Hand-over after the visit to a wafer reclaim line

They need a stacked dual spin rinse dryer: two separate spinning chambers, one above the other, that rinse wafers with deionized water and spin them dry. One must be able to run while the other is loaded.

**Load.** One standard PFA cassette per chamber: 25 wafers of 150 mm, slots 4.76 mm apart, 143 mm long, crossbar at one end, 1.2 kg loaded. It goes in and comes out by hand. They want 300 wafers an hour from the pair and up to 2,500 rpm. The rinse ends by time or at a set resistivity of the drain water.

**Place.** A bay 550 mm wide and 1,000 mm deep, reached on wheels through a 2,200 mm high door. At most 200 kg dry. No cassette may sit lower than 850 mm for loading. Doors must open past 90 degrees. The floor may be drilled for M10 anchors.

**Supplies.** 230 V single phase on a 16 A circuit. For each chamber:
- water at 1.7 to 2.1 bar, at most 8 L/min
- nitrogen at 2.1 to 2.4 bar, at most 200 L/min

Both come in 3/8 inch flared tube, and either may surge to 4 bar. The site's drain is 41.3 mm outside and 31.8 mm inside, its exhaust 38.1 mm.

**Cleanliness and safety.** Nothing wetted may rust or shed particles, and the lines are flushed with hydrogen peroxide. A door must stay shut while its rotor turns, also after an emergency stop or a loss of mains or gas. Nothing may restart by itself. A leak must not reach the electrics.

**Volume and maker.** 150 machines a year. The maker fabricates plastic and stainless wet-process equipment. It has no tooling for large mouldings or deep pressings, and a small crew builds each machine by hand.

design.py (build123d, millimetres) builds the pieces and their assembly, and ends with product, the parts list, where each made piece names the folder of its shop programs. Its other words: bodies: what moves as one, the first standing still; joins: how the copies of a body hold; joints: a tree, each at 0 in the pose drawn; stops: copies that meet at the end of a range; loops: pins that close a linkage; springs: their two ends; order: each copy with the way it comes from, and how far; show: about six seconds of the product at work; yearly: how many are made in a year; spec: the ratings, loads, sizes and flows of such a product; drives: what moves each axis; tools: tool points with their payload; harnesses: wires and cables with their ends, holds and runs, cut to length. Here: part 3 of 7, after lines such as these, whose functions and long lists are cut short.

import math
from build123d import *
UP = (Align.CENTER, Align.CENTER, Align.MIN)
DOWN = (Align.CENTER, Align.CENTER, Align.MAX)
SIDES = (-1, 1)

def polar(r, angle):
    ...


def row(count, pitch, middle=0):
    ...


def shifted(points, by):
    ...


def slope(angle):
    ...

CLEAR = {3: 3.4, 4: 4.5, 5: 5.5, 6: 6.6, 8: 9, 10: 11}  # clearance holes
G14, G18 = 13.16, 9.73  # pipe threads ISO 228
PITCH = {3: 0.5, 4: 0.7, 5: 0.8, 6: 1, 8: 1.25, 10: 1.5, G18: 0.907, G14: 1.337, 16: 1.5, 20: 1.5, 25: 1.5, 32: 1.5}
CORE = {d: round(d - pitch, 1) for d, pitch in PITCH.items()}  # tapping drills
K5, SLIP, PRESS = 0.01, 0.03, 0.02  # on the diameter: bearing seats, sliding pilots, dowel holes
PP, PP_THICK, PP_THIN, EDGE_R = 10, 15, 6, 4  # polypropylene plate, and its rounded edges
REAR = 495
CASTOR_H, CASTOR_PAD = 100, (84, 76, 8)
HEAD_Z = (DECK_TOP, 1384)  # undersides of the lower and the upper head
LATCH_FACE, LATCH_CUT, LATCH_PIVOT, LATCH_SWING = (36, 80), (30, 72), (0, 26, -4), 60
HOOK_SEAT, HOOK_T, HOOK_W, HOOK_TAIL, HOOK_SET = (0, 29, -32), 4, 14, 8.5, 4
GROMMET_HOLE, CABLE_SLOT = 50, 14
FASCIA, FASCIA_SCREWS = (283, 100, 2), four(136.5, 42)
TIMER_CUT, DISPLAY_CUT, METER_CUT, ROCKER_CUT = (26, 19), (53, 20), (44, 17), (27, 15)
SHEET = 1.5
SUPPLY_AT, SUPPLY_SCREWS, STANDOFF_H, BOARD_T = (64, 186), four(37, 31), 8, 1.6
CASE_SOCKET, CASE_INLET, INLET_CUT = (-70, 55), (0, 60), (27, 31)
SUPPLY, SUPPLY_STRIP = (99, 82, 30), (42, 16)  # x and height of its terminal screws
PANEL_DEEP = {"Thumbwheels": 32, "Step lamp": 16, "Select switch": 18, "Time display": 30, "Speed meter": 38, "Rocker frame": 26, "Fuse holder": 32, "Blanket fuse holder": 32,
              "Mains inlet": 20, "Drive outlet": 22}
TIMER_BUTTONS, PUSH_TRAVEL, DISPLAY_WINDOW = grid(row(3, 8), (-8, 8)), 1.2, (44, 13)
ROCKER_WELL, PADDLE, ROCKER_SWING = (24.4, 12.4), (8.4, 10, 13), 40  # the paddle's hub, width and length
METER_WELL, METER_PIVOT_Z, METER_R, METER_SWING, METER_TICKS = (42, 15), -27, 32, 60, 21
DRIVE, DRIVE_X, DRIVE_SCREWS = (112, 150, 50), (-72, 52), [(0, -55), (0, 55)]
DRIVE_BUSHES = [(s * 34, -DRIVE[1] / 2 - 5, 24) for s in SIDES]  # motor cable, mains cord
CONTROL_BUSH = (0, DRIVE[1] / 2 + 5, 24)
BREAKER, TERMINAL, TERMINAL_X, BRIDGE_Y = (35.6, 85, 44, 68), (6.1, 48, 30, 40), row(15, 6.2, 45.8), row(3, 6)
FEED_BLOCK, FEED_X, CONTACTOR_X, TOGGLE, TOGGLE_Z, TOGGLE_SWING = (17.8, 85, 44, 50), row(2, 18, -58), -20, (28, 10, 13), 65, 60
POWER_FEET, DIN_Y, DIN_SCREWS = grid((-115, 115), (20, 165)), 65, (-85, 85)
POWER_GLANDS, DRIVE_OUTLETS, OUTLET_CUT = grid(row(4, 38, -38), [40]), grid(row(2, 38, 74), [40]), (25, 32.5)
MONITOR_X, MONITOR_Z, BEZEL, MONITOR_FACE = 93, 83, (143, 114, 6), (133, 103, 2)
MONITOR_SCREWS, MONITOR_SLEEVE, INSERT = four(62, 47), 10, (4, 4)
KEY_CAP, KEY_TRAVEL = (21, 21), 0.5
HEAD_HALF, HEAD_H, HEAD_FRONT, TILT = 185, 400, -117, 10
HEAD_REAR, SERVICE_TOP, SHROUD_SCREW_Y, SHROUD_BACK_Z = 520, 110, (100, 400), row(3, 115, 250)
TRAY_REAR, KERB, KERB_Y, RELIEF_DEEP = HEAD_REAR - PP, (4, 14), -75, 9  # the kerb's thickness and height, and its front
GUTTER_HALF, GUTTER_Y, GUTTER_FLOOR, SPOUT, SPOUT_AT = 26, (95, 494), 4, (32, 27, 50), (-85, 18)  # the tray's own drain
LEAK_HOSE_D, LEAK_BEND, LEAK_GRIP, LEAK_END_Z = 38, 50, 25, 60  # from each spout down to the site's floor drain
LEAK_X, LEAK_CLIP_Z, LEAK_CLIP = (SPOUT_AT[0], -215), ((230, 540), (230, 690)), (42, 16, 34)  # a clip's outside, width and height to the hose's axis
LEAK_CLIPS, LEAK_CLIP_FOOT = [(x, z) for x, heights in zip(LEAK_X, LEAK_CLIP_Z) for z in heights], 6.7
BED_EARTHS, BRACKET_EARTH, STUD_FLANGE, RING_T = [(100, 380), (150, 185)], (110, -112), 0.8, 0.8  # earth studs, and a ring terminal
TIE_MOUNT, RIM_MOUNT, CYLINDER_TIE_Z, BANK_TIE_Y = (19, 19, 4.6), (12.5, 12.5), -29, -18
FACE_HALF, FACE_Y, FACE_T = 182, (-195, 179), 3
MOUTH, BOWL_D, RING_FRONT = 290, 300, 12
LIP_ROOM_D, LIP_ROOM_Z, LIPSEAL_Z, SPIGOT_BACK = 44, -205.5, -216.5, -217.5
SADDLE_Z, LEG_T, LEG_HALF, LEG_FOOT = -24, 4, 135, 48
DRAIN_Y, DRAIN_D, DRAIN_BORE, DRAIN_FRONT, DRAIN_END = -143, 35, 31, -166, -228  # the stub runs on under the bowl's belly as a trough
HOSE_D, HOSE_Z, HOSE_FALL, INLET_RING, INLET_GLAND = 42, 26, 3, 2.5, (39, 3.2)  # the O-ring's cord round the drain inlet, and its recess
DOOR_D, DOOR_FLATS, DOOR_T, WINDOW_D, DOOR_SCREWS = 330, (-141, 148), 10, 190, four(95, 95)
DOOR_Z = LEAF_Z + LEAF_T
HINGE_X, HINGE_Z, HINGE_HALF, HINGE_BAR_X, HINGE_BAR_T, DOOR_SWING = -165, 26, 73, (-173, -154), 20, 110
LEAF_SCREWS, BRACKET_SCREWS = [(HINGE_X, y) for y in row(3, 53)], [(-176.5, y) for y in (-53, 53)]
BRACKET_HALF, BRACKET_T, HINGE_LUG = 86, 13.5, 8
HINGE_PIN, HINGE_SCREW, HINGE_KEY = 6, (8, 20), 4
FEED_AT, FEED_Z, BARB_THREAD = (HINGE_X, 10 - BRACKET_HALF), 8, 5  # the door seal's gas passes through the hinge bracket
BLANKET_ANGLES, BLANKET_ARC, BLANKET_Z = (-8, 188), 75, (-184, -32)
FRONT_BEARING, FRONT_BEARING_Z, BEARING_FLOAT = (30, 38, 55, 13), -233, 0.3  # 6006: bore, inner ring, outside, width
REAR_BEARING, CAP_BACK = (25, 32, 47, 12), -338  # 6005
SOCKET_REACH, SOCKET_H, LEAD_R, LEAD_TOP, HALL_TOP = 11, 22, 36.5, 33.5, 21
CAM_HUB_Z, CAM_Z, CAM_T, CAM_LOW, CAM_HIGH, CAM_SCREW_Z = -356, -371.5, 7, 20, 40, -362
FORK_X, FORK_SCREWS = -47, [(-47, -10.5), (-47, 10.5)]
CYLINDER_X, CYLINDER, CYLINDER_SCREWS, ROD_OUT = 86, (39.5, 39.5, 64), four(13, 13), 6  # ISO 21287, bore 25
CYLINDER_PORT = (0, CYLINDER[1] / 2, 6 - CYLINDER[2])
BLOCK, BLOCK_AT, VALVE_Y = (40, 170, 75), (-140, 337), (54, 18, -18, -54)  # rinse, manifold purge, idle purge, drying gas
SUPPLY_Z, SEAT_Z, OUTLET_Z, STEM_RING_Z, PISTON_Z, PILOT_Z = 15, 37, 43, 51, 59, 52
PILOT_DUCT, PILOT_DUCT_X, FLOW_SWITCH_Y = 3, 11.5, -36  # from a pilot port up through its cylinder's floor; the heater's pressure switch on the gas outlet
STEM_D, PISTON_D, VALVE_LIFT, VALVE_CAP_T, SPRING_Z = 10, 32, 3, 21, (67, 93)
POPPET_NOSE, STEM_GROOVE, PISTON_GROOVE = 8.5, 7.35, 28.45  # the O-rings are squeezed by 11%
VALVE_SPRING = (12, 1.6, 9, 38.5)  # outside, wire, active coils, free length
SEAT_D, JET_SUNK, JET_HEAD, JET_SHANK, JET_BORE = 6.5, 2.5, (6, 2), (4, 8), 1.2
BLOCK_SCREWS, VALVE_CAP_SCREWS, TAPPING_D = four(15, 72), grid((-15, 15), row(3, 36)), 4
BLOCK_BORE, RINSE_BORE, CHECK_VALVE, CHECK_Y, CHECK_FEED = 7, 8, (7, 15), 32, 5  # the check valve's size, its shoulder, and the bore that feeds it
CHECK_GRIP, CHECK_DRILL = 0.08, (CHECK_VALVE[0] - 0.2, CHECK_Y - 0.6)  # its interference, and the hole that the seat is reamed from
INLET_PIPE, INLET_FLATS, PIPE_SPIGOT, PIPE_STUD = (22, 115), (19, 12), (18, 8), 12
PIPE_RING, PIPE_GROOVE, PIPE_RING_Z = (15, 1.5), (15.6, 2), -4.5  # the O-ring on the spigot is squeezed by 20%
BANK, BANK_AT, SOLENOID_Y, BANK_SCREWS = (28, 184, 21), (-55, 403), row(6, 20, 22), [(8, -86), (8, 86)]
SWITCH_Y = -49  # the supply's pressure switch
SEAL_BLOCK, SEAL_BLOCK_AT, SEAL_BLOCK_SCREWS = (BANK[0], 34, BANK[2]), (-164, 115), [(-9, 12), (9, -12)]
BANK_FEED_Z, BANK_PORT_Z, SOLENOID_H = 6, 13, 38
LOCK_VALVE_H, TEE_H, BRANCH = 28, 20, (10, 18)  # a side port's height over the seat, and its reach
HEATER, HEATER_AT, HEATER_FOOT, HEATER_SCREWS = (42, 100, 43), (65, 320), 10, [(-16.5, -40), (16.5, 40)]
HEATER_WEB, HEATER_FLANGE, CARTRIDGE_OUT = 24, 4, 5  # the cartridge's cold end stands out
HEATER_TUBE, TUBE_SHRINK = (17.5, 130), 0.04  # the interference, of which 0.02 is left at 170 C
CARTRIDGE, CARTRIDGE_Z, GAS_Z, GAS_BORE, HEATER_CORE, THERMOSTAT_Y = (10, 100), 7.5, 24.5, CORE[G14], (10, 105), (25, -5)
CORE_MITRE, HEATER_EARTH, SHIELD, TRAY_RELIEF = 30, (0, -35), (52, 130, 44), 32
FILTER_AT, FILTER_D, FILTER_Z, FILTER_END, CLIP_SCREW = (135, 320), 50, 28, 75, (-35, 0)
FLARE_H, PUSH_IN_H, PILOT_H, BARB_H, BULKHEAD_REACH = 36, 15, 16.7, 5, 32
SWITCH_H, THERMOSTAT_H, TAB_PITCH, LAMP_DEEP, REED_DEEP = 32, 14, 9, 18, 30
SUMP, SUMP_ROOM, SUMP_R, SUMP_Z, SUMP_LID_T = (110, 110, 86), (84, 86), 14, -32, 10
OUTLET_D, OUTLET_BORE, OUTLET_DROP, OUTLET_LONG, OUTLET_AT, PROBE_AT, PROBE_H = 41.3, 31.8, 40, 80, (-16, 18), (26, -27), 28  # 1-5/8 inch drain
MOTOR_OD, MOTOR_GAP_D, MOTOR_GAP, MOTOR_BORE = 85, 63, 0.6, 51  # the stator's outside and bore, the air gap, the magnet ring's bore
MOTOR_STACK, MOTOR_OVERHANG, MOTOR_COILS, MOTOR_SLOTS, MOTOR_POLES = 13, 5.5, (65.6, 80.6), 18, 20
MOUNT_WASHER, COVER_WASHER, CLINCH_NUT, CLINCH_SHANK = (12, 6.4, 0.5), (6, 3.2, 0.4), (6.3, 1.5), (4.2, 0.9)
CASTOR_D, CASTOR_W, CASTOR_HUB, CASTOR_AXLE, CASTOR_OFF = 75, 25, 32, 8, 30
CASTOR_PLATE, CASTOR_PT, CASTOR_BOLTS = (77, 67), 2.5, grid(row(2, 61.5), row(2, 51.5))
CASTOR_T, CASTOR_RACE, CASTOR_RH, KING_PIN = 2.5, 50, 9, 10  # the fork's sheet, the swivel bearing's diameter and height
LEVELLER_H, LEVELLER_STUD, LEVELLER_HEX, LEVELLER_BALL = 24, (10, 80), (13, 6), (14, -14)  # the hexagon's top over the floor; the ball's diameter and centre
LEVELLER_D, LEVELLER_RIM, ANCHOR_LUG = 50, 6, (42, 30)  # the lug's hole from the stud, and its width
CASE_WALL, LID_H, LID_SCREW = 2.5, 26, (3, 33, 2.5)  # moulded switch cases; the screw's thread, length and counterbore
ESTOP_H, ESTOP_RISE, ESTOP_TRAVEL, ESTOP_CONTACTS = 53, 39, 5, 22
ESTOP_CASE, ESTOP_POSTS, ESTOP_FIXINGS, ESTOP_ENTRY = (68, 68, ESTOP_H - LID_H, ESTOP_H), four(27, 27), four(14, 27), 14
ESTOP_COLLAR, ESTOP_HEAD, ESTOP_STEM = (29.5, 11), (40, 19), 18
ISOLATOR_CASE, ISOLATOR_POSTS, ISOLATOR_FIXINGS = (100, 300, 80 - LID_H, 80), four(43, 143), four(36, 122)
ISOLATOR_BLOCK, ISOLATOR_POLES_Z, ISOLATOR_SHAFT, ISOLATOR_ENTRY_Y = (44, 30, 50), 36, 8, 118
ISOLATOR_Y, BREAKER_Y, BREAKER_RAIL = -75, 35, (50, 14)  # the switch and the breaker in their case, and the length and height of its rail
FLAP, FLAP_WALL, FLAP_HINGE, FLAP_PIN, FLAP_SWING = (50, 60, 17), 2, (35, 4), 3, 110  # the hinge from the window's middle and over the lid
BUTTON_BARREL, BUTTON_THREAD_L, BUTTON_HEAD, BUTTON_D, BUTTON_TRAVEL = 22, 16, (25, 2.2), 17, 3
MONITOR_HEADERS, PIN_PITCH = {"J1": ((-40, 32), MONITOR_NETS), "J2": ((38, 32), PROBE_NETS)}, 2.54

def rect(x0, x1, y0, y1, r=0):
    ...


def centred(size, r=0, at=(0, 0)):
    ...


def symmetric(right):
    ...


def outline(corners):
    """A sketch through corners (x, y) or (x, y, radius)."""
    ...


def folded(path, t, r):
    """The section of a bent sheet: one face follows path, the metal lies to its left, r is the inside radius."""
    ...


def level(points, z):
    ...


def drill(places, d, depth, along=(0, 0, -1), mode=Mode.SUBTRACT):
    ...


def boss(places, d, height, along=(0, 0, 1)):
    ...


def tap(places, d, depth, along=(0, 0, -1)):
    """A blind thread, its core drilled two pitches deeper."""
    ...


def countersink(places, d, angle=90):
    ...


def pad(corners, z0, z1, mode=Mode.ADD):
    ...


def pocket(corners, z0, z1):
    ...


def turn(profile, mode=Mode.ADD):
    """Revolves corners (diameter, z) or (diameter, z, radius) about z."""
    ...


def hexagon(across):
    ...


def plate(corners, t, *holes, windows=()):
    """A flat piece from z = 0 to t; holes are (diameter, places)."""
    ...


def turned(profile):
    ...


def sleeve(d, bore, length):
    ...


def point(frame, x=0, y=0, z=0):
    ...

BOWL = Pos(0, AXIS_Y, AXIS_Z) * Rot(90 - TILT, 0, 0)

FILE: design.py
def make_hinge_bar():
    with BuildPart() as bar:
        pad(rect(*HINGE_BAR_X, -HINGE_HALF, HINGE_HALF), 0, HINGE_BAR_T)
        pad(rect(HINGE_X, DOOR_FLATS[0] - 0.5, -HINGE_HALF, HINGE_HALF), 0, DOOR_T)  # a step, flush with the door ring
        drill(level(LEAF_SCREWS, HINGE_BAR_T), 4, HINGE_BAR_T)
        for s in SIDES:
            drill([(HINGE_X, s * HINGE_HALF, HINGE_Z - DOOR_Z)], HINGE_PIN + 0.1, 12, (0, -s, 0))
    return bar.part


def make_hinge_bracket():
    """The hinge bar's front edge meets its back when the door is wide open."""
    left, right, top = HINGE_X - HINGE_LUG, HINGE_X + HINGE_LUG, HINGE_Z + HINGE_LUG
    half = [(right, BRACKET_HALF), (left, BRACKET_HALF), (left, HINGE_HALF, 5.5), (-FACE_HALF - 0.5, HINGE_HALF)]
    with BuildPart() as bracket:
        pad([*half, *[(p[0], -p[1], *p[2:]) for p in reversed(half)]], 0, BRACKET_T)
        for s in SIDES:
            pad(rect(left, right, s * (HINGE_HALF + 0.5), s * BRACKET_HALF), 0, top)
        drill([(HINGE_X, BRACKET_HALF, HINGE_Z)], HINGE_PIN - SLIP, 15, (0, -1, 0))
        drill([(HINGE_X, -BRACKET_HALF, HINGE_Z)], HINGE_SCREW[0], 15, (0, 1, 0))
        drill(level(BRACKET_SCREWS, BRACKET_T), CLEAR[4], BRACKET_T)
        drill(level(BRACKET_SCREWS, BRACKET_T), 8, 4.5)
        for mouth, along, depth in (((HINGE_X, -BRACKET_HALF, FEED_Z), (0, 1, 0), BRACKET_HALF + FEED_AT[1]), ((*FEED_AT, 0), (0, 0, 1), FEED_Z)):
            drill([mouth], 3, BARB_THREAD + 1, along)
            drill([mouth], CORE[3], depth + 2, along)
    return bracket.part


def make_hinge_screw():
    """The door stands on its shoulder, so that it sets the door's height."""
    d, length = HINGE_SCREW
    with BuildPart() as pin:
        turn([(0, -length), (d - 1.6, -length), (d, 0.8 - length), (d, 0), (HINGE_PIN, 0), (HINGE_PIN, 9.5), (HINGE_PIN - 1, 10), (0, 10)])
        pocket(hexagon(HINGE_KEY), -length, HINGE_KEY - length)
        drill([(0, 0, -length)], HINGE_KEY - 0.1, HINGE_KEY + 1, (0, 0, 1))  # room for the broach's chips
    return pin.part


# ---------------------------------------------------------------- valves and gas heater
def make_valve_block():
    """Water enters and leaves at the rear end, nitrogen at the front; the second valve blows nitrogen into the water line, through a check valve."""
    w, length, h = BLOCK
    rinse, purge, idle, dry = VALVE_Y
    with BuildPart() as block:
        Box(w, length, h, align=UP)
        for d, mouth, floor in ((PISTON_D, h, PISTON_Z), (STEM_D, PISTON_Z, SEAT_Z)):
            drill([(0, y, mouth) for y in VALVE_Y], d, mouth - floor)
            countersink([(0, y, mouth) for y in VALVE_Y], d + 1.2)  # leads the O-ring in
        drill([(0, y, SEAT_Z) for y in (rinse, purge, dry)], SEAT_D, SEAT_Z - SUPPLY_Z)
        drill([(0, idle, SEAT_Z)], SEAT_D, JET_SUNK)  # for the idle jet's head
        drill([(0, idle, SEAT_Z)], JET_SHANK[0], SEAT_Z - SUPPLY_Z - 2)
        drill([(0, idle, SEAT_Z)], CORE[JET_SHANK[0]], SEAT_Z - SUPPLY_Z)
        for s, z, d, last in ((1, SUPPLY_Z, BLOCK_BORE, rinse), (1, OUTLET_Z, RINSE_BORE, rinse), (-1, SUPPLY_Z, BLOCK_BORE, purge), (-1, OUTLET_Z, BLOCK_BORE, idle)):
            drill([(0, s * length / 2, z)], d, length / 2 - s * last + (4 if z == SUPPLY_Z else 0), (0, -s, 0))
        for s, z in ((1, OUTLET_Z), (-1, SUPPLY_Z), (-1, OUTLET_Z)):
            tap([(0, s * length / 2, z)], G14, 11, (0, -s, 0))
        drill([(0, length / 2, SUPPLY_Z)], *PIPE_SPIGOT, (0, -1, 0))
        chamfer(block.edges().filter_by(GeomType.CIRCLE).group_by(Axis.Y)[-1].sort_by(SortBy.RADIUS)[-1], 0.6)
        tap([(0, length / 2 - PIPE_SPIGOT[1], SUPPLY_Z)], G14, PIPE_STUD + 1, (0, -1, 0))
        for d, last in ((CHECK_VALVE[0], CHECK_Y), CHECK_DRILL, (CHECK_FEED, purge)):
            drill([(0, rinse, OUTLET_Z)], d, rinse - last, (0, -1, 0))
        pilots, tappings = [(w / 2, y, PILOT_Z) for y in VALVE_Y], [(w / 2, y, SUPPLY_Z) for y in (idle, dry)] + [(w / 2, FLOW_SWITCH_Y, OUTLET_Z)]
        tap(pilots, G18, 7.5, (-1, 0, 0))  # below the cylinders, so that no stud can reach a piston
        drill([(PILOT_DUCT_X, y, PISTON_Z) for y in VALVE_Y], PILOT_DUCT, PISTON_Z - PILOT_Z)
        tap(tappings, G18, 9.5, (-1, 0, 0))
        drill(tappings, TAPPING_D, w / 2, (-1, 0, 0))
        drill(level(BLOCK_SCREWS, h), CLEAR[4], h)
        tap(level(VALVE_CAP_SCREWS, h), 4, 20)
    return block.part


def make_valve_cap():
    """Its own screws are 6 deep in the block before the springs press."""
    with BuildPart() as cap:
        Box(BLOCK[0], BLOCK[1], VALVE_CAP_T, align=UP)
        drill([(0, y, 0) for y in VALVE_Y], 13, SPRING_Z[1] - BLOCK[2], (0, 0, 1))
        drill([(0, y, VALVE_CAP_T) for y in VALVE_Y], 2, VALVE_CAP_T)  # vents
        drill(level(BLOCK_SCREWS + VALVE_CAP_SCREWS, VALVE_CAP_T), CLEAR[4], VALVE_CAP_T)
    return cap.part


def make_poppet():
    """4 bar lift its stem with 31 N against the spring's 71; 1.4 bar of pilot gas, the least that the supply's switch passes, lift its piston with 102 N."""
    stem, piston, top = STEM_D - 0.1, PISTON_D - 0.1, BLOCK[2] - VALVE_LIFT
    return turned([(0, SEAT_Z), (POPPET_NOSE, SEAT_Z), (POPPET_NOSE, OUTLET_Z + 3), (stem, OUTLET_Z + 5), (stem, STEM_RING_Z - 1), (STEM_GROOVE, STEM_RING_Z - 1),
                   (STEM_GROOVE, STEM_RING_Z + 1), (stem, STEM_RING_Z + 1), (stem, top - 8), (piston, top - 8), (piston, top - 5.3), (PISTON_GROOVE, top - 5.3),
                   (PISTON_GROOVE, top - 2.7), (piston, top - 2.7), (piston, top), (13, top), (13, SPRING_Z[0]), (0, SPRING_Z[0])])

def make_inlet_pipe():
    """Screwed into the valve block through the service panel, so that the water supply is joined outside the head.
    The O-ring on its spigot seals however the thread settles, and the spigot takes the supply tube's leverage."""
    (d, length), (across, flats), root = INLET_PIPE, INLET_FLATS, CORE[G14] - 0.4
    spigot, neck, tip = PIPE_SPIGOT[0] - 0.1, -PIPE_SPIGOT[1], -PIPE_SPIGOT[1] - PIPE_STUD
    with BuildPart() as pipe:
        turn([(0, tip), (root, tip), (G14, tip + 1), (G14, neck - 1.5), (root, neck - 1.5), (root, neck + 0.5), (spigot, neck + 0.5), (spigot, 0), (d, 0), (d, length), (0, length)])
        turn(rect(PIPE_GROOVE[0], d, *row(2, PIPE_GROOVE[1], PIPE_RING_Z)), Mode.SUBTRACT)
        drill([(0, 0, length)], BLOCK_BORE, 2 * length)
        tap([(0, 0, length)], G14, 11)
        for s in SIDES:
            pocket(rect(s * across / 2, s * d, -d, d), length - flats, length)
    return pipe.part


def make_valve_spring():
    outer, wire, *_ = VALVE_SPRING
    return sleeve(outer, outer - 2 * wire, SPRING_Z[1] - SPRING_Z[0])


def make_solenoid_manifold():
    """The supply's pressure switch stands on its gallery."""
    w, length, h = BANK
    with BuildPart() as bar:
        Box(w, length, h, align=UP)
        for mouths, depth, along in (([(0, -length / 2, BANK_FEED_Z)], length - 16, (0, 1, 0)),
                                     ([(-w / 2, y, BANK_PORT_Z) for y in SOLENOID_Y], 9, (1, 0, 0))):
            drill(mouths, 5, 5.5, along)
            drill(mouths, CORE[5], depth, along)
        tap([(0, y, h) for y in SOLENOID_Y], 5, 6.5)  # each valve takes gas through its stud
        tap([(0, SWITCH_Y, h)], G18, 9)
        drill([(0, y, h) for y in (*SOLENOID_Y, SWITCH_Y)], 2.5, h - BANK_FEED_Z)
        drill([(-6.5, y, h) for y in SOLENOID_Y], 2, h - BANK_PORT_Z)  # and gives it back beside it
        drill(level(BANK_SCREWS, h), CLEAR[4], h)
    return bar.part


def make_seal_block():
    """The door seal's line runs through it, beyond the check valve, so that the switch on its top feels the seal's own pressure."""
    w, length, h = SEAL_BLOCK
    with BuildPart() as block:
        Box(w, length, h, align=UP)
        drill([(0, length / 2, BANK_FEED_Z)], 3, length, (0, -1, 0))
        for s in SIDES:
            tap([(0, s * length / 2, BANK_FEED_Z)], 5, 5.5, (0, -s, 0))
        tap([(0, 0, h)], G18, 9)
        drill([(0, 0, h)], 2.5, h - BANK_FEED_Z)
        drill(level(SEAL_BLOCK_SCREWS, h), CLEAR[4], h)
    return block.part


def make_heater_body():
    """Aluminium, so that cartridge, gas tube, thermostat and cut-out are all at one temperature. The cartridge brings it to 140 C in two and a half minutes."""
    w, length, h = HEATER
    with BuildPart() as body:
        Box(w, length, HEATER_FLANGE, align=UP)
        Box(HEATER_WEB, length, h, align=UP)
        drill([(0, length / 2, CARTRIDGE_Z)], CARTRIDGE[0], length, (0, -1, 0))  # through, so that a spent cartridge can be driven out
        drill([(0, length / 2, GAS_Z)], HEATER_TUBE[0], length, (0, -1, 0))
        tap([(0, y, h) for y in THERMOSTAT_Y], 4, 6.5)
        tap([(*HEATER_EARTH, h)], 4, 6.5)
        drill([(HEATER_WEB / 2, 0, CARTRIDGE_Z)], 4, HEATER_WEB / 2, (-1, 0, 0))
        drill(level(HEATER_SCREWS, HEATER_FLANGE), CLEAR[4], HEATER_FLANGE)
    return body.part


def make_heater_tube():
    """The gas meets only this and the core; the body is shrunk on at 200 C. Its ends stand out of the body, and keep the PFA fittings under 130 C."""
    d, length = HEATER_TUBE
    with BuildPart() as tube:
        Cylinder((d + TUBE_SHRINK) / 2, length)
        drill([(0, 0, length / 2)], GAS_BORE, length)
        for s in SIDES:
            tap([(0, 0, s * length / 2)], G14, 11, (0, 0, -s))
    return tube.part


def make_heater_shield():
    """Keeps the heater's radiation off the drain hose and the filter."""
    w, length, h = SHIELD
    with BuildPart() as shield:
        extrude(Plane.XZ * folded([(-w / 2, h), (-w / 2, 0), (w / 2, 0), (w / 2, h)], SHEET, SHEET), amount=length / 2, both=True)
        drill(level(HEATER_SCREWS, SHEET), CLEAR[4], SHEET)
    return shield.part


def make_heater_core():
    """A hexagon in the gas bore leaves six thin channels along the hot wall: 150 L/min leave at 70 to 85 C from a body at 140 C.
    It slides in without scraping and is shut in by the two fittings, which its slanted ends cannot cover."""
    across, length = HEATER_CORE
    with BuildPart() as core:
        pad(hexagon(across), -length, length)
        for s in SIDES:
            split(bisect_by=Plane((0, 0, s * length / 2), z_dir=(s * slope(CORE_MITRE), 0, -s)))
    return core.part


# ---------------------------------------------------------------- standard parts and bought units
def make_screw(standard, d, length):
    head, high, key = {"ISO4762": (1.5 * d + 1, d, {3: 2.5, 4: 3, 5: 4, 6: 5, 8: 6}[d]), "ISO7380": (1.9 * d if d < 6 else 1.75 * d, 0.55 * d, {3: 2, 4: 2.5, 5: 3, 6: 4, 8: 5}[d]),
                       "ISO4026": (d, 0, d / 2)}[standard]
    crown = {"ISO4762": [(head, 0), (head, 0.9 * high), (0.9 * head, high)], "ISO7380": [(head, 0), (head, 0.15 * high), (0.9 * head, 0.4 * high), (0.5 * head, high)], "ISO4026": []}[standard]
    with BuildPart() as screw:
        turn([(0, -length), (0.76 * d, -length), (d, 0.12 * d - length), (d, 0), *crown, (0, high)])
        pocket(hexagon(key), high - 0.6 * key, high)
    return screw.part


def make_nut(d, across, high):
    return plate(hexagon(across), high, (d, [(0, 0)]))


def make_clinch_nut():
    (d, high), (shank, deep) = CLINCH_NUT, CLINCH_SHANK
    return turned([(3, -deep), (shank, -deep), (shank, 0), (d, 0), (d, high), (3, high)])


def make_insert():
    return turned(rect(3, INSERT[0], -INSERT[1], 0))


def make_pin(d, length):
    return turned([(0, 0), (d - 0.6, 0), (d, 0.6), (d, length - 0.6), (d - 0.6, length), (0, length)])


def make_o_ring(bore, cord):
    with BuildPart() as ring:
        Torus((bore + cord) / 2, cord / 2)
    return ring.part


def make_inner_ring(bearing):
    return sleeve(bearing[1], bearing[0], bearing[3])


def make_outer_ring(bearing):
    return sleeve(bearing[2], bearing[1] + 0.2, bearing[3])


def screw_in(thread, reach, d, high, across=0, bore=0, tabs=0):
    """A unit that seats on z = 0 with its thread below: fitting, gland, switch, socket. Tabs is the width of two blades on its top."""
    with BuildPart() as unit:
        boss([(0, 0, -reach)], thread, reach)
        if high:
            turn([(0, 0), (d, 0), (d, high - 0.5), (d - 1, high), (0, high)])
        if across:
            pad(hexagon(across), 0, 0.3 * across)
        if bore:
            drill([(0, 0, high)], bore, high + reach)
        for x in row(2 * bool(tabs), TAB_PITCH):
            pad(centred((0.5, tabs), 0, (x, 0)), high, high + 7)
    return unit.part


def make_tie_mount(size=TIE_MOUNT):
    """The bundle lies along x on a bridge; the tie passes under it."""
    with BuildPart() as mount:
        pad(centred(size, 2), 0, 1.6)
        pad(centred((9, 6)), 0, TIE_MOUNT[2])
        pocket(centred((4.5, 6)), 1.6, 3.4)
    return mount.part


def snap_body(face, rise, cut, depth, panel):
    """A rim on the panel's front at z = 0, a case through the cut-out and two barbs behind the panel."""
    pad(centred(face, 1), 0, rise)
    pad(centred((cut[0] - 0.2, cut[1] - 0.2)), -depth, 0)
    x = cut[0] / 2
    extrude(Plane.XZ * outline(symmetric([(x + 0.4, -panel), (x - 0.1, -panel - 4)])), amount=cut[1] / 4, both=True)


def snap_round(head, rise, hole, depth, panel):
    return turned([(0, rise), (head, rise, min(rise / 2, 2)), (head, 0), (hole - 0.1, 0), (hole - 0.1, -panel), (hole + 0.7, -panel), (hole - 1, -panel - 3), (hole - 1, -depth), (0, -depth)])


def make_thumbwheels():
    with BuildPart() as unit:
        snap_body((29.5, 23), 3, TIMER_CUT, PANEL_DEEP["Thumbwheels"], FASCIA[2])
        for x in row(3, 8):
            pocket(centred((4.5, 6.5), 0, (x, 0)), 2, 3)
        for at in TIMER_BUTTONS:
            pocket(centred((5.1, 2.5), 0, at), -3 - PUSH_TRAVEL, 3)
        for x in row(4, 8):
            pocket(centred((0.5, 23), 0, (x, 0)), 2.5, 3)
    return unit.part


def make_timer_button():
    with BuildPart() as button:
        pad(centred((5, 2.4)), -3, 5)
    return button.part


def make_select_switch():
    with BuildPart() as switch:
        add(snap_round(8.5, 0.8, 6, PANEL_DEEP["Select switch"], FASCIA[2]))
        drill([(0, 0, 1)], 3.1, 6 + PUSH_TRAVEL)
    return switch.part


def make_select_button():
    return turned([(0, -5), (3, -5), (3, 2), (8.5, 2), (8.5, 4.5, 1.5), (0, 4.5)])


def framed(face, rise, cut, depth, panel, window, floor, pins=0):
    """A snap-in unit with a sunk window; its pins reach through the monitor's board."""
    with BuildPart() as unit:
        snap_body(face, rise, cut, depth, panel)
        pocket(centred(window, 1), floor, rise)
        for x in row(pins, PIN_PITCH):
            pad(centred((0.64, 0.64), 0, (x, 0)), -BEZEL[2] - PP - MONITOR_SLEEVE - BOARD_T - 1.5, -depth)
    return unit.part


def make_key_cap():
    with BuildPart() as cap:
        pad(centred((KEY_CAP[0] - 0.1, KEY_CAP[1] - 0.1), 1), -3, 1 + KEY_TRAVEL)
    return cap.part


def make_time_display():
    with BuildPart() as unit:
        add(framed((57, 25), 4, DISPLAY_CUT, PANEL_DEEP["Time display"], FASCIA[2], DISPLAY_WINDOW, 0))
        chamfer(unit.faces().sort_by(Axis.Z)[-1].outer_wire().edges(), 0.8)
        extrude(Plane.XY.offset(1) * outline(centred(DISPLAY_WINDOW, 1)), amount=3, taper=-45, mode=Mode.SUBTRACT)
    return unit.part


def make_mains_inlet():
    """IEC 60320 C14, with a fuse drawer."""
    mouth = (0, -5.5)
    with BuildPart() as inlet:
        snap_body((31, 35), 3, INLET_CUT, PANEL_DEEP["Mains inlet"], SHEET)
        pocket(centred((24, 16), 1, mouth), -13, 3)
        for at in shifted([(-7, -2), (0, 2), (7, -2)], mouth):
            pad(centred((2, 4), 0, at), -13, 1)
        pad(centred((24, 9), 1, (0, 9.5)), 3, 4)
    return inlet.part


def make_drive_outlet():
    """IEC 60320 sheet F, on its side."""
    with BuildPart() as outlet:
        snap_body((28, 35), 3, OUTLET_CUT, PANEL_DEEP["Drive outlet"], SHEET)
        pocket(centred((20, 28), 1), -14, 3)
        pad(centred((15.5, 23), 1), -14, 3)
        for at in ((-2, -7), (2, 0), (-2, 7)):
            pocket(centred((4.5, 2.5), 0, at), -14, 3)
    return outlet.part


def drum(r, y0, y1, mode=Mode.ADD):
    """A cylinder about the pivot of the speed meter's pointer."""
    drill([(0, y0, METER_PIVOT_Z)], 2 * r, y1 - y0, (0, 1, 0), mode)


def make_speed_meter():
    with BuildPart() as meter:
        add(framed((48, 21), 0.5, METER_CUT, PANEL_DEEP["Speed meter"], FASCIA[2], METER_WELL, METER_PIVOT_Z - 4))
        drum(1, -METER_WELL[1] / 2, METER_WELL[1] / 2)
        drum(3, 1.2 - METER_WELL[1] / 2, METER_WELL[1] / 2)
    return meter.part


def make_meter_scale():
    with BuildPart() as band:
        drum(METER_R, 1.5 - METER_WELL[1] / 2, METER_WELL[1] / 2)
        drum(METER_R - 1, -METER_WELL[1], METER_WELL[1], Mode.SUBTRACT)
        pad(centred(METER_WELL, 1), METER_PIVOT_Z, METER_R, Mode.INTERSECT)
        for k, a in enumerate(row(METER_TICKS, METER_SWING / (METER_TICKS - 1))):
            with Locations(Pos(0, 3, METER_PIVOT_Z) * Rot(0, a, 0) * Pos(0, 0, METER_R)):
                Box(0.4, 2 if k % 5 else 4, 0.6, align=(Align.CENTER, Align.MAX, Align.CENTER), mode=Mode.SUBTRACT)
    return band.part


def make_meter_pointer():
    """Along z from its pivot: an arm under the scale, bent up in front of it."""
    foot = 0.1 - METER_WELL[1] / 2
    with BuildPart() as pointer:
        extrude(Plane.YZ * outline([(foot, 0), (foot + 1, 0), (foot + 1, METER_R + 0.5), (3, METER_R + 0.5), (3, METER_R + 1), (foot, METER_R + 1)]), amount=0.3, both=True)
        boss([(0, foot, 0)], 5, 1, (0, 1, 0))
        drill([(0, foot, 0)], 2.1, 1, (0, 1, 0))
    return pointer.part


def make_meter_cover():
    w, h = METER_WELL
    with BuildPart() as room:
        drum(METER_R + 2, -h / 2, h / 2)
        pad(centred(METER_WELL), 0, METER_R, Mode.INTERSECT)
    with BuildPart() as cover:
        drum(METER_R + 3, -h / 2 - 1.5, h / 2 + 1.5)
        pad(centred((w + 2, h + 3), 1), 0.5, METER_R, Mode.INTERSECT)
        pad(centred((48, 21), 1), 0.5, 2)
        add(room.part, mode=Mode.SUBTRACT)
    return cover.part


def make_rocker_frame():
    with BuildPart() as frame:
        add(framed((31, 19), 2.5, ROCKER_CUT, PANEL_DEEP["Rocker frame"], FASCIA[2], ROCKER_WELL, 1))
        pocket(centred((PADDLE[0] + 1, PADDLE[1] + 0.2)), -6, 1)
        boss([(0, -7, 0)], 1.6, 14, (0, 1, 0))
    return frame.part


def make_rocker_insert():
    return plate(centred(ROCKER_WELL, 1), 1, windows=[centred((PADDLE[0] + 1, PADDLE[1] + 0.2))])


def make_rocker():
    hub, width, length = PADDLE
    with BuildPart() as rocker:
        with BuildSketch(Plane.XZ):
            Circle(hub / 2)
            add(outline(symmetric([(3, 0), (1.2, length, 0.8)])))
            Circle(0.85, mode=Mode.SUBTRACT)
        extrude(amount=width / 2, both=True)
    return rocker.part


def make_fuse_holder():
    with BuildPart() as holder:
        add(screw_in(12, PANEL_DEEP["Fuse holder"], 16, 4))
        turn([(0, 4), (15, 4), (14, 12, 1), (0, 12)])
        drill(level([polar(7.6, a) for a in range(0, 360, 20)], 12), 1.4, 7)  # flutes of the cap
    return holder.part


def make_motor_drive():
    w, d, h = DRIVE
    with BuildPart() as unit:
        extrude(Plane.XZ * outline(rect(-w / 2, w / 2, 0, h, 4)), amount=d / 2, both=True)
        extrude(Plane.XZ.offset(d / 2) * outline(rect(SHEET - w / 2, w / 2 - SHEET, SHEET, h - SHEET, 2.5)), amount=-2, mode=Mode.SUBTRACT)  # the cover overhangs the front
        boss([(0, 2 - d / 2, 22)], 20, 8, (0, -1, 0))  # fuse cap
        boss(DRIVE_BUSHES, 12, 7, (0, 1, 0))
        boss([(-w / 2 - 2, y, 18) for y in row(2, d - 24)], 6, w + 4, (1, 0, 0))  # heads of the cover's screws
        boss([CONTROL_BUSH], 10, 5, (0, -1, 0))
        drill(level(DRIVE_SCREWS, 0), 4, 8, (0, 0, 1))
    return unit.part


def make_supply():
    with BuildPart() as unit:
        Box(*SUPPLY, align=UP)
        pocket(centred((16, SUPPLY[1]), 0, (SUPPLY_STRIP[0], 0)), SUPPLY_STRIP[1], SUPPLY[2])
        drill(level(SUPPLY_SCREWS, 0), 3, 5, (0, 0, 1))
    return unit.part


def make_din_rail():
    """EN 60715, 35 x 7.5."""
    with BuildPart() as rail:
        extrude(Plane.YZ * outline(symmetric([(13.5, 0), (13.5, 6.5), (17.5, 6.5), (17.5, 7.5), (12.5, 7.5), (12.5, 1)])), amount=100, both=True)
        drill([(x, 0, 1) for x in DIN_SCREWS], CLEAR[3], 1)
    return rail.part


def din_device(width, length, shoulder, high):
    """On the rail's face at z = 0, with a catch under each of its edges."""
    with BuildPart() as unit:
        extrude(Plane.YZ * outline(symmetric([(17.6, 0), (17.6, -1), (17, -1), (17.6, -4), (length / 2, -4), (length / 2, shoulder), (length / 4, shoulder), (length / 4, high)])), amount=width / 2, both=True)
    return unit.part


def make_breaker():
    with BuildPart() as breaker:
        add(din_device(*BREAKER))
        pocket(centred((TOGGLE[0] + 0.2, 16)), BREAKER[3] - 9, BREAKER[3])
        boss([(-BREAKER[0] / 2, 0, TOGGLE_Z)], 2, BREAKER[0], (1, 0, 0))
    return breaker.part


def make_breaker_toggle():
    width, hub, length = TOGGLE
    with BuildPart() as toggle:
        with BuildSketch(Plane.YZ):
            Circle(hub / 2)
            add(outline(symmetric([(2.5, 0), (2, length, 1)])))
            Circle(1.05, mode=Mode.SUBTRACT)
        extrude(amount=width / 2, both=True)
    return toggle.part


def make_terminal():
    with BuildPart() as terminal:
        add(din_device(*TERMINAL))
        drill([(0, y, TERMINAL[3]) for y in BRIDGE_Y], 3, 12)  # shafts for bridges
    return terminal.part


def make_terminal_bridge():
    """Joins every third terminal."""
    pins = [(x - TERMINAL_X[0], 0, 0) for x in TERMINAL_X[::3]]
    with BuildPart() as bridge:
        pad(rect(-2.5, pins[-1][0] + 2.5, -2.5, 2.5), 0, 4)
        boss(pins, 3 + PRESS, 11, (0, 0, -1))
    return bridge.part


def make_blanket():
    with BuildPart() as blanket:
        revolve(Rot(0, 0, -BLANKET_ARC / 2) * (Plane.XZ * outline(rect(BOWL_D / 2 + 0.05, BOWL_D / 2 + 2, *BLANKET_Z))), Axis.Z, BLANKET_ARC)
        boss([(BOWL_D / 2 + 1, 0, z) for z in (-130, -160)], 16, 9, (1, 0, 0))  # disc thermostats
    return blanket.part


def make_drain_hose():
    start, end = point(BOWL, 0, DRAIN_Y, DRAIN_END + 19), (0, HEAD_REAR - 15, HOSE_Z)
    knee = (0, start[1] + (start[2] - HOSE_Z - HOSE_FALL) / slope(TILT), HOSE_Z + HOSE_FALL)
    with BuildPart() as hose:
        with BuildLine():
            FilletPolyline(start, knee, (0, HEAD_REAR - 45, HOSE_Z), end, radius=100)
        with BuildSketch(Plane(end, z_dir=(0, 1, 0))):
            Circle(HOSE_D / 2)
            Circle(DRAIN_D / 2, mode=Mode.SUBTRACT)
        sweep()
    return hose.part


def make_hose_clamp(d=HOSE_D):
    with BuildPart() as clamp:
        Cylinder(d / 2 + 0.7, 9)
        boss([(-10, d / 2 + 4, 0)], 8, 20, (1, 0, 0))
        Cylinder(d / 2 - 0.02, 9, mode=Mode.SUBTRACT)
    return clamp.part


def make_leak_hose(h):
    """Falls all the way from a tray's spout, clear of plugs, cables and the main switch, and ends below the cabinet."""
    x, z, mouth, wall = SPOUT_AT[0], HEAD_Z[h] + SPOUT_AT[1], TRAY_REAR + SPOUT[2], REAR + PP_THIN + LEAK_CLIP[2]
    start, knee = (x, mouth - LEAK_GRIP, z), mouth + LEAK_BEND + 2
    with BuildPart() as hose:
        with BuildLine():
            FilletPolyline(start, (x, knee, z), (LEAK_X[h], knee, z - 2 * LEAK_BEND), (LEAK_X[h], wall, z - 5.5 * LEAK_BEND), (LEAK_X[h], wall, LEAK_END_Z), radius=LEAK_BEND)
        with BuildSketch(Plane(start, z_dir=(0, 1, 0))):
            Circle(LEAK_HOSE_D / 2)
            Circle(SPOUT[0] / 2, mode=Mode.SUBTRACT)
        sweep()
    return hose.part


def make_leak_clip():
    d, width, high = LEAK_CLIP
    with BuildPart() as clip:
        pad(centred((20, width)), 0, high)
        boss([(0, -width / 2, high)], d, width, (0, 1, 0))
        drill([(0, -width / 2, high)], LEAK_HOSE_D, width, (0, 1, 0))
        pocket(centred((0.8 * LEAK_HOSE_D, width)), high, high + d)
        drill([(0, 0, high)], CLEAR[4], high)
        drill([(0, 0, high)], 9, high - LEAK_CLIP_FOOT)
    return clip.part


def make_filter():
    return turned([(6.4, -FILTER_END), (16, -FILTER_END), (16, -52), (FILTER_D, -52, 10), (FILTER_D, 52, 10), (16, 52), (16, FILTER_END), (6.4, FILTER_END)])


def make_filter_clip():
    with BuildPart() as clip:
        pad(rect(CLIP_SCREW[0] - 7, 0, -10, 10), 0, 4)
        boss([(0, -10, FILTER_Z)], 2 * FILTER_Z - 1, 20, (0, 1, 0))
        drill([(0, -10, FILTER_Z)], FILTER_D, 20, (0, 1, 0))
        drill(level([CLIP_SCREW], 4), CLEAR[4], 4)
    return clip.part


def make_cylinder_body():
    """Its front face lies on z = 0."""
    with BuildPart() as body:
        pad(centred(CYLINDER, 4), -CYLINDER[2], 0)
        drill(level(CYLINDER_SCREWS, 0), 5, 10)
        drill([(0, 0, 0)], 10.1, 52)
        drill([CYLINDER_PORT], 5, 5, (0, -1, 0))
    return body.part


def make_cylinder_rod():
    return turned([(0, -52), (10, -52), (10, ROD_OUT), (6, ROD_OUT), (6, ROD_OUT - 12), (0, ROD_OUT - 12)])


def make_tachometer_fork():
    """Stands on the back of the positioner plate."""
    slot = CAM_HUB_Z - CAP_BACK + LEG_T
    with BuildPart() as fork:
        pad(centred((10, 28), 2), -3, 0)
        pad(rect(-5, 14, -5, 5), slot - 5.5, 0)
        pocket(rect(4, 15, -6, 6), slot - 1.5, slot + 2.5)
        drill([(0, y, 0) for _, y in FORK_SCREWS], CLEAR[3], 3)
    return fork.part


def make_grommet():
    """Slit, so that it opens round the cables."""
    hole, bore = GROMMET_HOLE, GROMMET_HOLE - 8
    with BuildPart() as grommet:
        turn([(bore, -2), (hole + 4, -2), (hole + 4, 0), (hole, 0), (hole, PP_THIN), (hole + 6, PP_THIN), (hole + 6, PP_THIN + 2), (bore, PP_THIN + 2)])
        pocket(rect(-0.25, 0.25, -hole, 0), -2, PP_THIN + 2)
    return grommet.part


def make_latch_body():
    _, y, z = LATCH_PIVOT
    with BuildPart() as body:
        pad(centred(LATCH_FACE, 2), 0, 2.5)
        pad(centred((LATCH_CUT[0] - 0.2, LATCH_CUT[1] - 0.2), 3), -16, 0)
        extrude(Plane.XZ * outline(symmetric([(LATCH_CUT[0] / 2 + 0.5, -PP), (LATCH_CUT[0] / 2 - 0.1, -PP - 5)])), amount=15, both=True)  # spring catches
        pocket(centred((26, 68), 1), -1, 2.5)
        pocket(rect(-13, 13, -30, 34, 1), -14, 0)
        pocket(rect(-5.3, 5.3, -1, 34), -16, 0)
        boss([(-13, y, z)], 4, 26, (1, 0, 0))
    return body.part


def make_latch_lever():
    _, y, z = LATCH_PIVOT
    with BuildPart() as lever:
        extrude(Plane.YZ * outline([(-33, -1), (12, -1), (12, 3), (-18, 3), (-33, 6)]), amount=12.7, both=True)
        pad(rect(-10, 10, 12, y + 3), -1, 3)
        pad(rect(-5, 5, y - 3, y + 3), HOOK_SEAT[2] - 6, 0)
        boss([(-12.9, y, z)], 9, 25.8, (1, 0, 0))
        drill([(-13, y, z)], 4.1, 26, (1, 0, 0))
        drill([HOOK_SEAT], 4, 6, (0, -1, 0))
    return lever.part


def make_weld_stud():
    return turned([(0, 0), (5.5, 0), (5.5, STUD_FLANGE), (4, STUD_FLANGE), (4, 11.5), (3, 12), (0, 12)])


def make_lens():
    return turned([(0, 0), (8.5, 0), (8, 6, 1.5), (0, 6)])


def make_probe():
    return turned([(0, -84), (13, -84), (13, -SUMP_LID_T), (20, -SUMP_LID_T), (20, 0), (26, 0), (26, 16), (12, 20), (12, PROBE_H), (0, PROBE_H)])


def make_flare_fitting():
    """With its 5/8-20 nut."""
    with BuildPart() as fitting:
        add(screw_in(G14, 9, 15.9, FLARE_H, 19))
        turn([(0, 14), (23, 14), (23, FLARE_H - 3), (17, FLARE_H), (0, FLARE_H)])
        drill([(0, 0, FLARE_H)], 6.4, 2 * FLARE_H)
    return fitting.part


def make_branched_fitting(d, high):
    """On an M5 stud, with a push-in port on its end and one on a swivelling ring."""
    z, reach = BRANCH
    with BuildPart() as fitting:
        add(screw_in(5, 4, d, high, 10))
        boss([(0, 0, z)], 7.8, reach, (1, 0, 0))
        drill([(0, 0, high)], 2.5, 2 * high)
        drill([(0, 0, z)], 2, reach, (1, 0, 0))
    return fitting.part


def make_push_in():
    return screw_in(5, 4, 7.8, PUSH_IN_H, 8, 2.5)


def make_pilot_fitting():
    return screw_in(G18, 6, 9.8, PILOT_H, 13, 3)


def make_barb():
    return screw_in(3, BARB_THREAD, 4.5, BARB_H, 0, 1.2)


def make_idle_jet():
    (head, high), (d, length) = JET_HEAD, JET_SHANK
    with BuildPart() as jet:
        turn([(JET_BORE, high), (head, high), (head, 0), (d, 0), (d, -length), (JET_BORE, -length)])
        pocket(centred((2 * head, 1)), high / 2, high)
    return jet.part


def make_wave_washer():
    """Three waves, at its working height."""
    t, high = 0.6, SPIGOT_BACK - FRONT_BEARING_Z - FRONT_BEARING[3]
    edges = [Edge.make_spline([(*polar(d / 2, a), (high - t) / 2 * (1 + polar(1, 3 * a)[0])) for a in range(0, 360, 10)], periodic=True) for d in (48, 54.6)]
    with BuildPart() as washer:
        extrude(Face.make_surface_from_curves(*edges), amount=t, dir=(0, 0, 1))
    return washer.part


# ---------------------------------------------------------------- frameless motor
def make_motor_stack():
    with BuildPart() as stack:
        with BuildSketch():
            Circle(MOTOR_OD / 2)
            Circle(MOTOR_GAP_D / 2, mode=Mode.SUBTRACT)
            with PolarLocations(MOTOR_GAP_D / 2, MOTOR_SLOTS):
                Rectangle(2.4, 1.2, mode=Mode.SUBTRACT)  # slot mouths
        extrude(amount=MOTOR_STACK)
    return stack.part


def make_motor_windings():
    inner, outer = MOTOR_COILS
    with BuildPart() as windings:
        for z in (-MOTOR_OVERHANG, MOTOR_STACK):
            turn(rect(inner, outer, z, z + MOTOR_OVERHANG))
        ends = windings.edges().filter_by(GeomType.CIRCLE).group_by(Axis.Z)
        chamfer(ends[0] + ends[-1], 1.6)
        with Locations((0, 0, -MOTOR_OVERHANG), (0, 0, MOTOR_STACK + MOTOR_OVERHANG)), PolarLocations(LEAD_R, MOTOR_SLOTS):
            Box(10, 1, 8, mode=Mode.SUBTRACT)  # between the coils
    return windings.part


def make_motor_rotor():
    """The magnets stand 2 out of the stack at each end, where the Hall sensors read them."""
    with BuildPart() as rotor:
        with BuildSketch(Plane.XY.offset(-2)):
            Circle(MOTOR_GAP_D / 2 - MOTOR_GAP)
            Circle(MOTOR_BORE / 2, mode=Mode.SUBTRACT)
            with PolarLocations(MOTOR_GAP_D / 2 - MOTOR_GAP, MOTOR_POLES):
                Rectangle(6, 0.5, mode=Mode.SUBTRACT)  # between the magnets
        extrude(amount=MOTOR_STACK + 4)
    return rotor.part


def make_motor_leads():
    top = MOTOR_STACK + MOTOR_OVERHANG
    with BuildPart() as leads:
        revolve(Rot(0, 0, -90) * (Plane.XZ * outline(rect(MOTOR_GAP_D / 2 + 0.4, LEAD_R + 2, top, top + 1.2))), Axis.Z, 180)  # the sensors' board
        with Locations((0, 0, top + 1)), Locations(*[Rot(0, 0, a) * Pos(MOTOR_GAP_D / 2 + 0.7) for a in row(3, 240 / MOTOR_POLES)]):
            Box(1, 2.8, MOTOR_OVERHANG + 0.8, align=DOWN)  # Hall sensors, 120 electrical degrees apart
        for y in row(5, 1.4):
            pad(centred((1.2, 1.2), 0, (LEAD_R, y)), top, HALL_TOP)
        boss(level([polar(LEAD_R, a) for a in row(3, 360 / MOTOR_SLOTS, 190)], top), 2, LEAD_TOP - top)  # the three phases
    return leads.part


# ---------------------------------------------------------------- castor
def make_leveller_stud():
    (d, length), (across, high), (ball, centre) = LEVELLER_STUD, LEVELLER_HEX, LEVELLER_BALL
    with BuildPart() as stud:
        Cylinder(d / 2, length, align=UP)
        chamfer(stud.edges().sort_by(Axis.Z)[-1], 0.6 * PITCH[d])
        pad(hexagon(across), -high, 0)
        with Locations((0, 0, centre)):
            Sphere(ball / 2)
            Cylinder(0.29 * ball, -high - centre, align=UP)
    return stud.part


def make_leveller_base():
    """Its socket closes over the stud's ball. The lug takes one of the site's M10 floor anchors, without which the tall machine must not be run."""
    (ball, centre), (reach, width) = LEVELLER_BALL, ANCHOR_LUG
    sole, top = -LEVELLER_H, centre + 0.24 * ball
    with BuildPart() as base:
        turn([(0, sole), (LEVELLER_D, sole), (LEVELLER_D, sole + LEVELLER_RIM), (1.7 * ball, top - 0.2 * ball), (1.44 * ball, top), (0, top)])
        pad(rect(-width / 2, width / 2, 0, reach + width / 2, 10), sole, sole + LEVELLER_RIM)
        drill([(0, reach, sole)], CLEAR[10], LEVELLER_RIM, (0, 0, 1))
        with Locations((0, 0, centre)):
            Sphere(ball / 2 + 0.1, mode=Mode.SUBTRACT)
    return base.part


def make_castor_plate():
    """With the upper ball race, and the king pin that is riveted under the fork."""
    race, rivet = -CASTOR_PT - 4, -CASTOR_PT - CASTOR_RH - CASTOR_T - 0.2
    with BuildPart() as top:
        pad(centred(CASTOR_PLATE, 6), -CASTOR_PT, 0)
        drill(level(CASTOR_BOLTS, 0), 8.2, CASTOR_PT)
        turn([(0, -CASTOR_PT), (36, -CASTOR_PT), (CASTOR_RACE - 4, race), (KING_PIN, race), (KING_PIN, rivet), (15, rivet), (KING_PIN, rivet - 2.4), (0, rivet - 2.4)])
    return top.part

def make_castor_fork():
    top, axle, wide = -CASTOR_PT - CASTOR_RH, CASTOR_D / 2 - CASTOR_H, CASTOR_HUB + 2 * CASTOR_T
    with BuildPart() as fork:
        extrude(Plane.YZ * folded([(wide / 2, -CASTOR_H), (wide / 2, top), (-wide / 2, top), (-wide / 2, -CASTOR_H)], CASTOR_T, 4), amount=CASTOR_D, both=True)
        with BuildSketch(Plane.XZ):
            with Locations((-CASTOR_OFF, axle)):
                Circle(10.5)
            with Locations((0, top - CASTOR_RH / 2)):
                Rectangle(CASTOR_RACE, CASTOR_RH)
            make_hull()
        extrude(amount=CASTOR_D, both=True, mode=Mode.INTERSECT)
        turn([(0, top), (CASTOR_RACE, top), (CASTOR_RACE - 4, top + CASTOR_RH / 2), (0, top + CASTOR_RH / 2)])  # lower ball race
        drill([(0, 0, 0)], KING_PIN + 0.2, CASTOR_H / 4)
        boss([(-CASTOR_OFF, -wide / 2 - 6, axle)], CASTOR_AXLE, wide + 12, (0, 1, 0))
        for s in SIDES:  # the axle's head and nut
            extrude(Plane((-CASTOR_OFF, s * wide / 2, axle), (1, 0, 0), (0, s, 0)) * outline(hexagon(13)), amount=5)
    return fork.part


def make_castor_wheel():
    hub, tread = CASTOR_HUB / 2 - 0.2, CASTOR_W / 2
    half = [(hub, CASTOR_AXLE / 2 + 0.1), (hub, 9.2), (5, 9.2), (5, 24.8), (tread - 0.75, 24.8), (tread - 0.75, 28.5), (tread, 28.5), (tread, CASTOR_D / 2, 4)]
    axle = Plane((-CASTOR_OFF, 0, CASTOR_D / 2 - CASTOR_H), (0, 1, 0), (1, 0, 0))
    with BuildPart() as wheel:
        revolve(axle * outline(symmetric(half)), Axis(axle.origin, axle.x_dir))
    return wheel.part


# ---------------------------------------------------------------- emergency stop station and main isolator
def case_half(size, floor, rim, posts):
    """One half of a moulded case, open at its rim, with a post for each lid screw."""
    low, high = sorted((floor, rim))
    pad(centred(size, 5), low, high)
    pocket(centred((size[0] - 2 * CASE_WALL, size[1] - 2 * CASE_WALL), 3), *sorted((floor + math.copysign(CASE_WALL, rim - floor), rim)))
    boss(level(posts, low), 9, high - low)


def case_base(size, posts, fixings, entry):
    case_half(size, 0, size[2], posts)
    drill(level(posts, size[2]), LID_SCREW[0], 12)
    drill(level(fixings, CASE_WALL), CLEAR[4], CASE_WALL)
    drill([(*entry[1:], CASE_WALL)], entry[0], CASE_WALL)


def case_lid(size, posts, hole, y=0):
    *_, seam, top = size
    with BuildPart() as lid:
        case_half(size, top, seam, posts)
        fillet(lid.edges().group_by(Axis.Z)[-1], 2)
        drill([(0, y, top)], hole, CASE_WALL)
        drill(level(posts, top), CLEAR[3], top - seam)
        drill(level(posts, top), 6, LID_SCREW[2])
    return lid.part


def make_lid_screw():
    d, length, high = LID_SCREW
    with BuildPart() as screw:
        turn([(0, -length), (d, -length), (d, 0), (5.6, 0), (5.6, high - 0.5, 1), (0, high - 0.5)])
        for size in ((3.4, 0.8), (0.8, 3.4)):
            pocket(centred(size), 0.5, high)
    return screw.part


def make_estop_base():
    with BuildPart() as base:
        case_base(ESTOP_CASE, ESTOP_POSTS, ESTOP_FIXINGS, (ESTOP_ENTRY, 0, 0))
    return base.part


def make_estop_collar():
    """With its fixing ring and the contact block under the lid."""
    top, under = ESTOP_H + ESTOP_COLLAR[1], ESTOP_H - CASE_WALL
    with BuildPart() as collar:
        turn([(0, top), (ESTOP_COLLAR[0], top, 1.2), (ESTOP_COLLAR[0], ESTOP_H), (BUTTON_BARREL, ESTOP_H), (BUTTON_BARREL, under), (29, under), (29, under - 6.5), (0, under - 6.5)])
        pad(centred((20, 32)), ESTOP_CONTACTS, under - 6.5)
        drill([(0, 0, top)], ESTOP_STEM + 0.3, ESTOP_TRAVEL + 1)
    return collar.part


def make_estop_head():
    (d, high), top, foot = ESTOP_HEAD, ESTOP_H + ESTOP_RISE, ESTOP_H + ESTOP_COLLAR[1] - 0.8
    return turned([(0, foot), (ESTOP_STEM, foot), (ESTOP_STEM, top - high), (d, top - high, 1.5), (d, top, high / 2), (0, top)])


def make_isolator_base():
    """With the switch block, which has two poles and a through terminal for the earth, and a rail to EN 60715 for the breaker."""
    length, face = BREAKER_RAIL
    with BuildPart() as base:
        case_base(ISOLATOR_CASE, ISOLATOR_POSTS, ISOLATOR_FIXINGS, (20, 0, ISOLATOR_ENTRY_Y))
        pad(centred(ISOLATOR_BLOCK, 2, (0, ISOLATOR_Y)), 0, ISOLATOR_BLOCK[2])
        drill([(0, ISOLATOR_Y, ISOLATOR_BLOCK[2])], ISOLATOR_SHAFT + 0.1, 12)
        extrude(Pos(0, BREAKER_Y) * (Plane.YZ * outline(symmetric([(13.5, 0), (13.5, face - 1), (17.5, face - 1), (17.5, face)]))), amount=length / 2, both=True)
        mouth = [(0, -ISOLATOR_CASE[1] / 2, ISOLATOR_POLES_Z)]
        boss(mouth, 22, 8, (0, 1, 0))
        drill(mouth, 16, 8, (0, 1, 0))
    return base.part


def make_isolator_lid():
    """Only the breaker's nose comes through its window; the clamps stay covered."""
    top, y, z = ISOLATOR_CASE[3], BREAKER_Y + FLAP_HINGE[0], ISOLATOR_CASE[3] + FLAP_HINGE[1]
    with BuildPart() as lid:
        add(case_lid(ISOLATOR_CASE, ISOLATOR_POSTS, ISOLATOR_SHAFT + 0.1, ISOLATOR_Y))
        pocket(centred((BREAKER[0] + 1, BREAKER[1] / 2 + 1), 0, (0, BREAKER_Y)), top - CASE_WALL, top)
        for x in row(2, FLAP[0] - 5):
            pad(centred((5, 7), 0, (x, y)), top, z + 3.5)
        boss([(2 - FLAP[0] / 2, y, z)], FLAP_PIN, FLAP[0] - 4, (1, 0, 0))
    return lid.part


def make_breaker_flap():
    """The breaker is seen through it, and is reset and tested under it without a tool."""
    (w, length, high), (y, z) = FLAP, FLAP_HINGE
    knuckle = w - 10.4
    with BuildPart() as flap:
        pad(centred(FLAP, 4), 0, high)
        pocket(centred((w - 2 * FLAP_WALL, length - 2 * FLAP_WALL), 2), 0, high - FLAP_WALL)
        pad(rect(-knuckle / 2, knuckle / 2, length / 2, y), z - 1.5, z + 1.5)
        boss([(-knuckle / 2, y, z)], 7, knuckle, (1, 0, 0))
        drill([(-knuckle / 2, y, z)], FLAP_PIN + 0.2, knuckle, (1, 0, 0))
    return flap.part
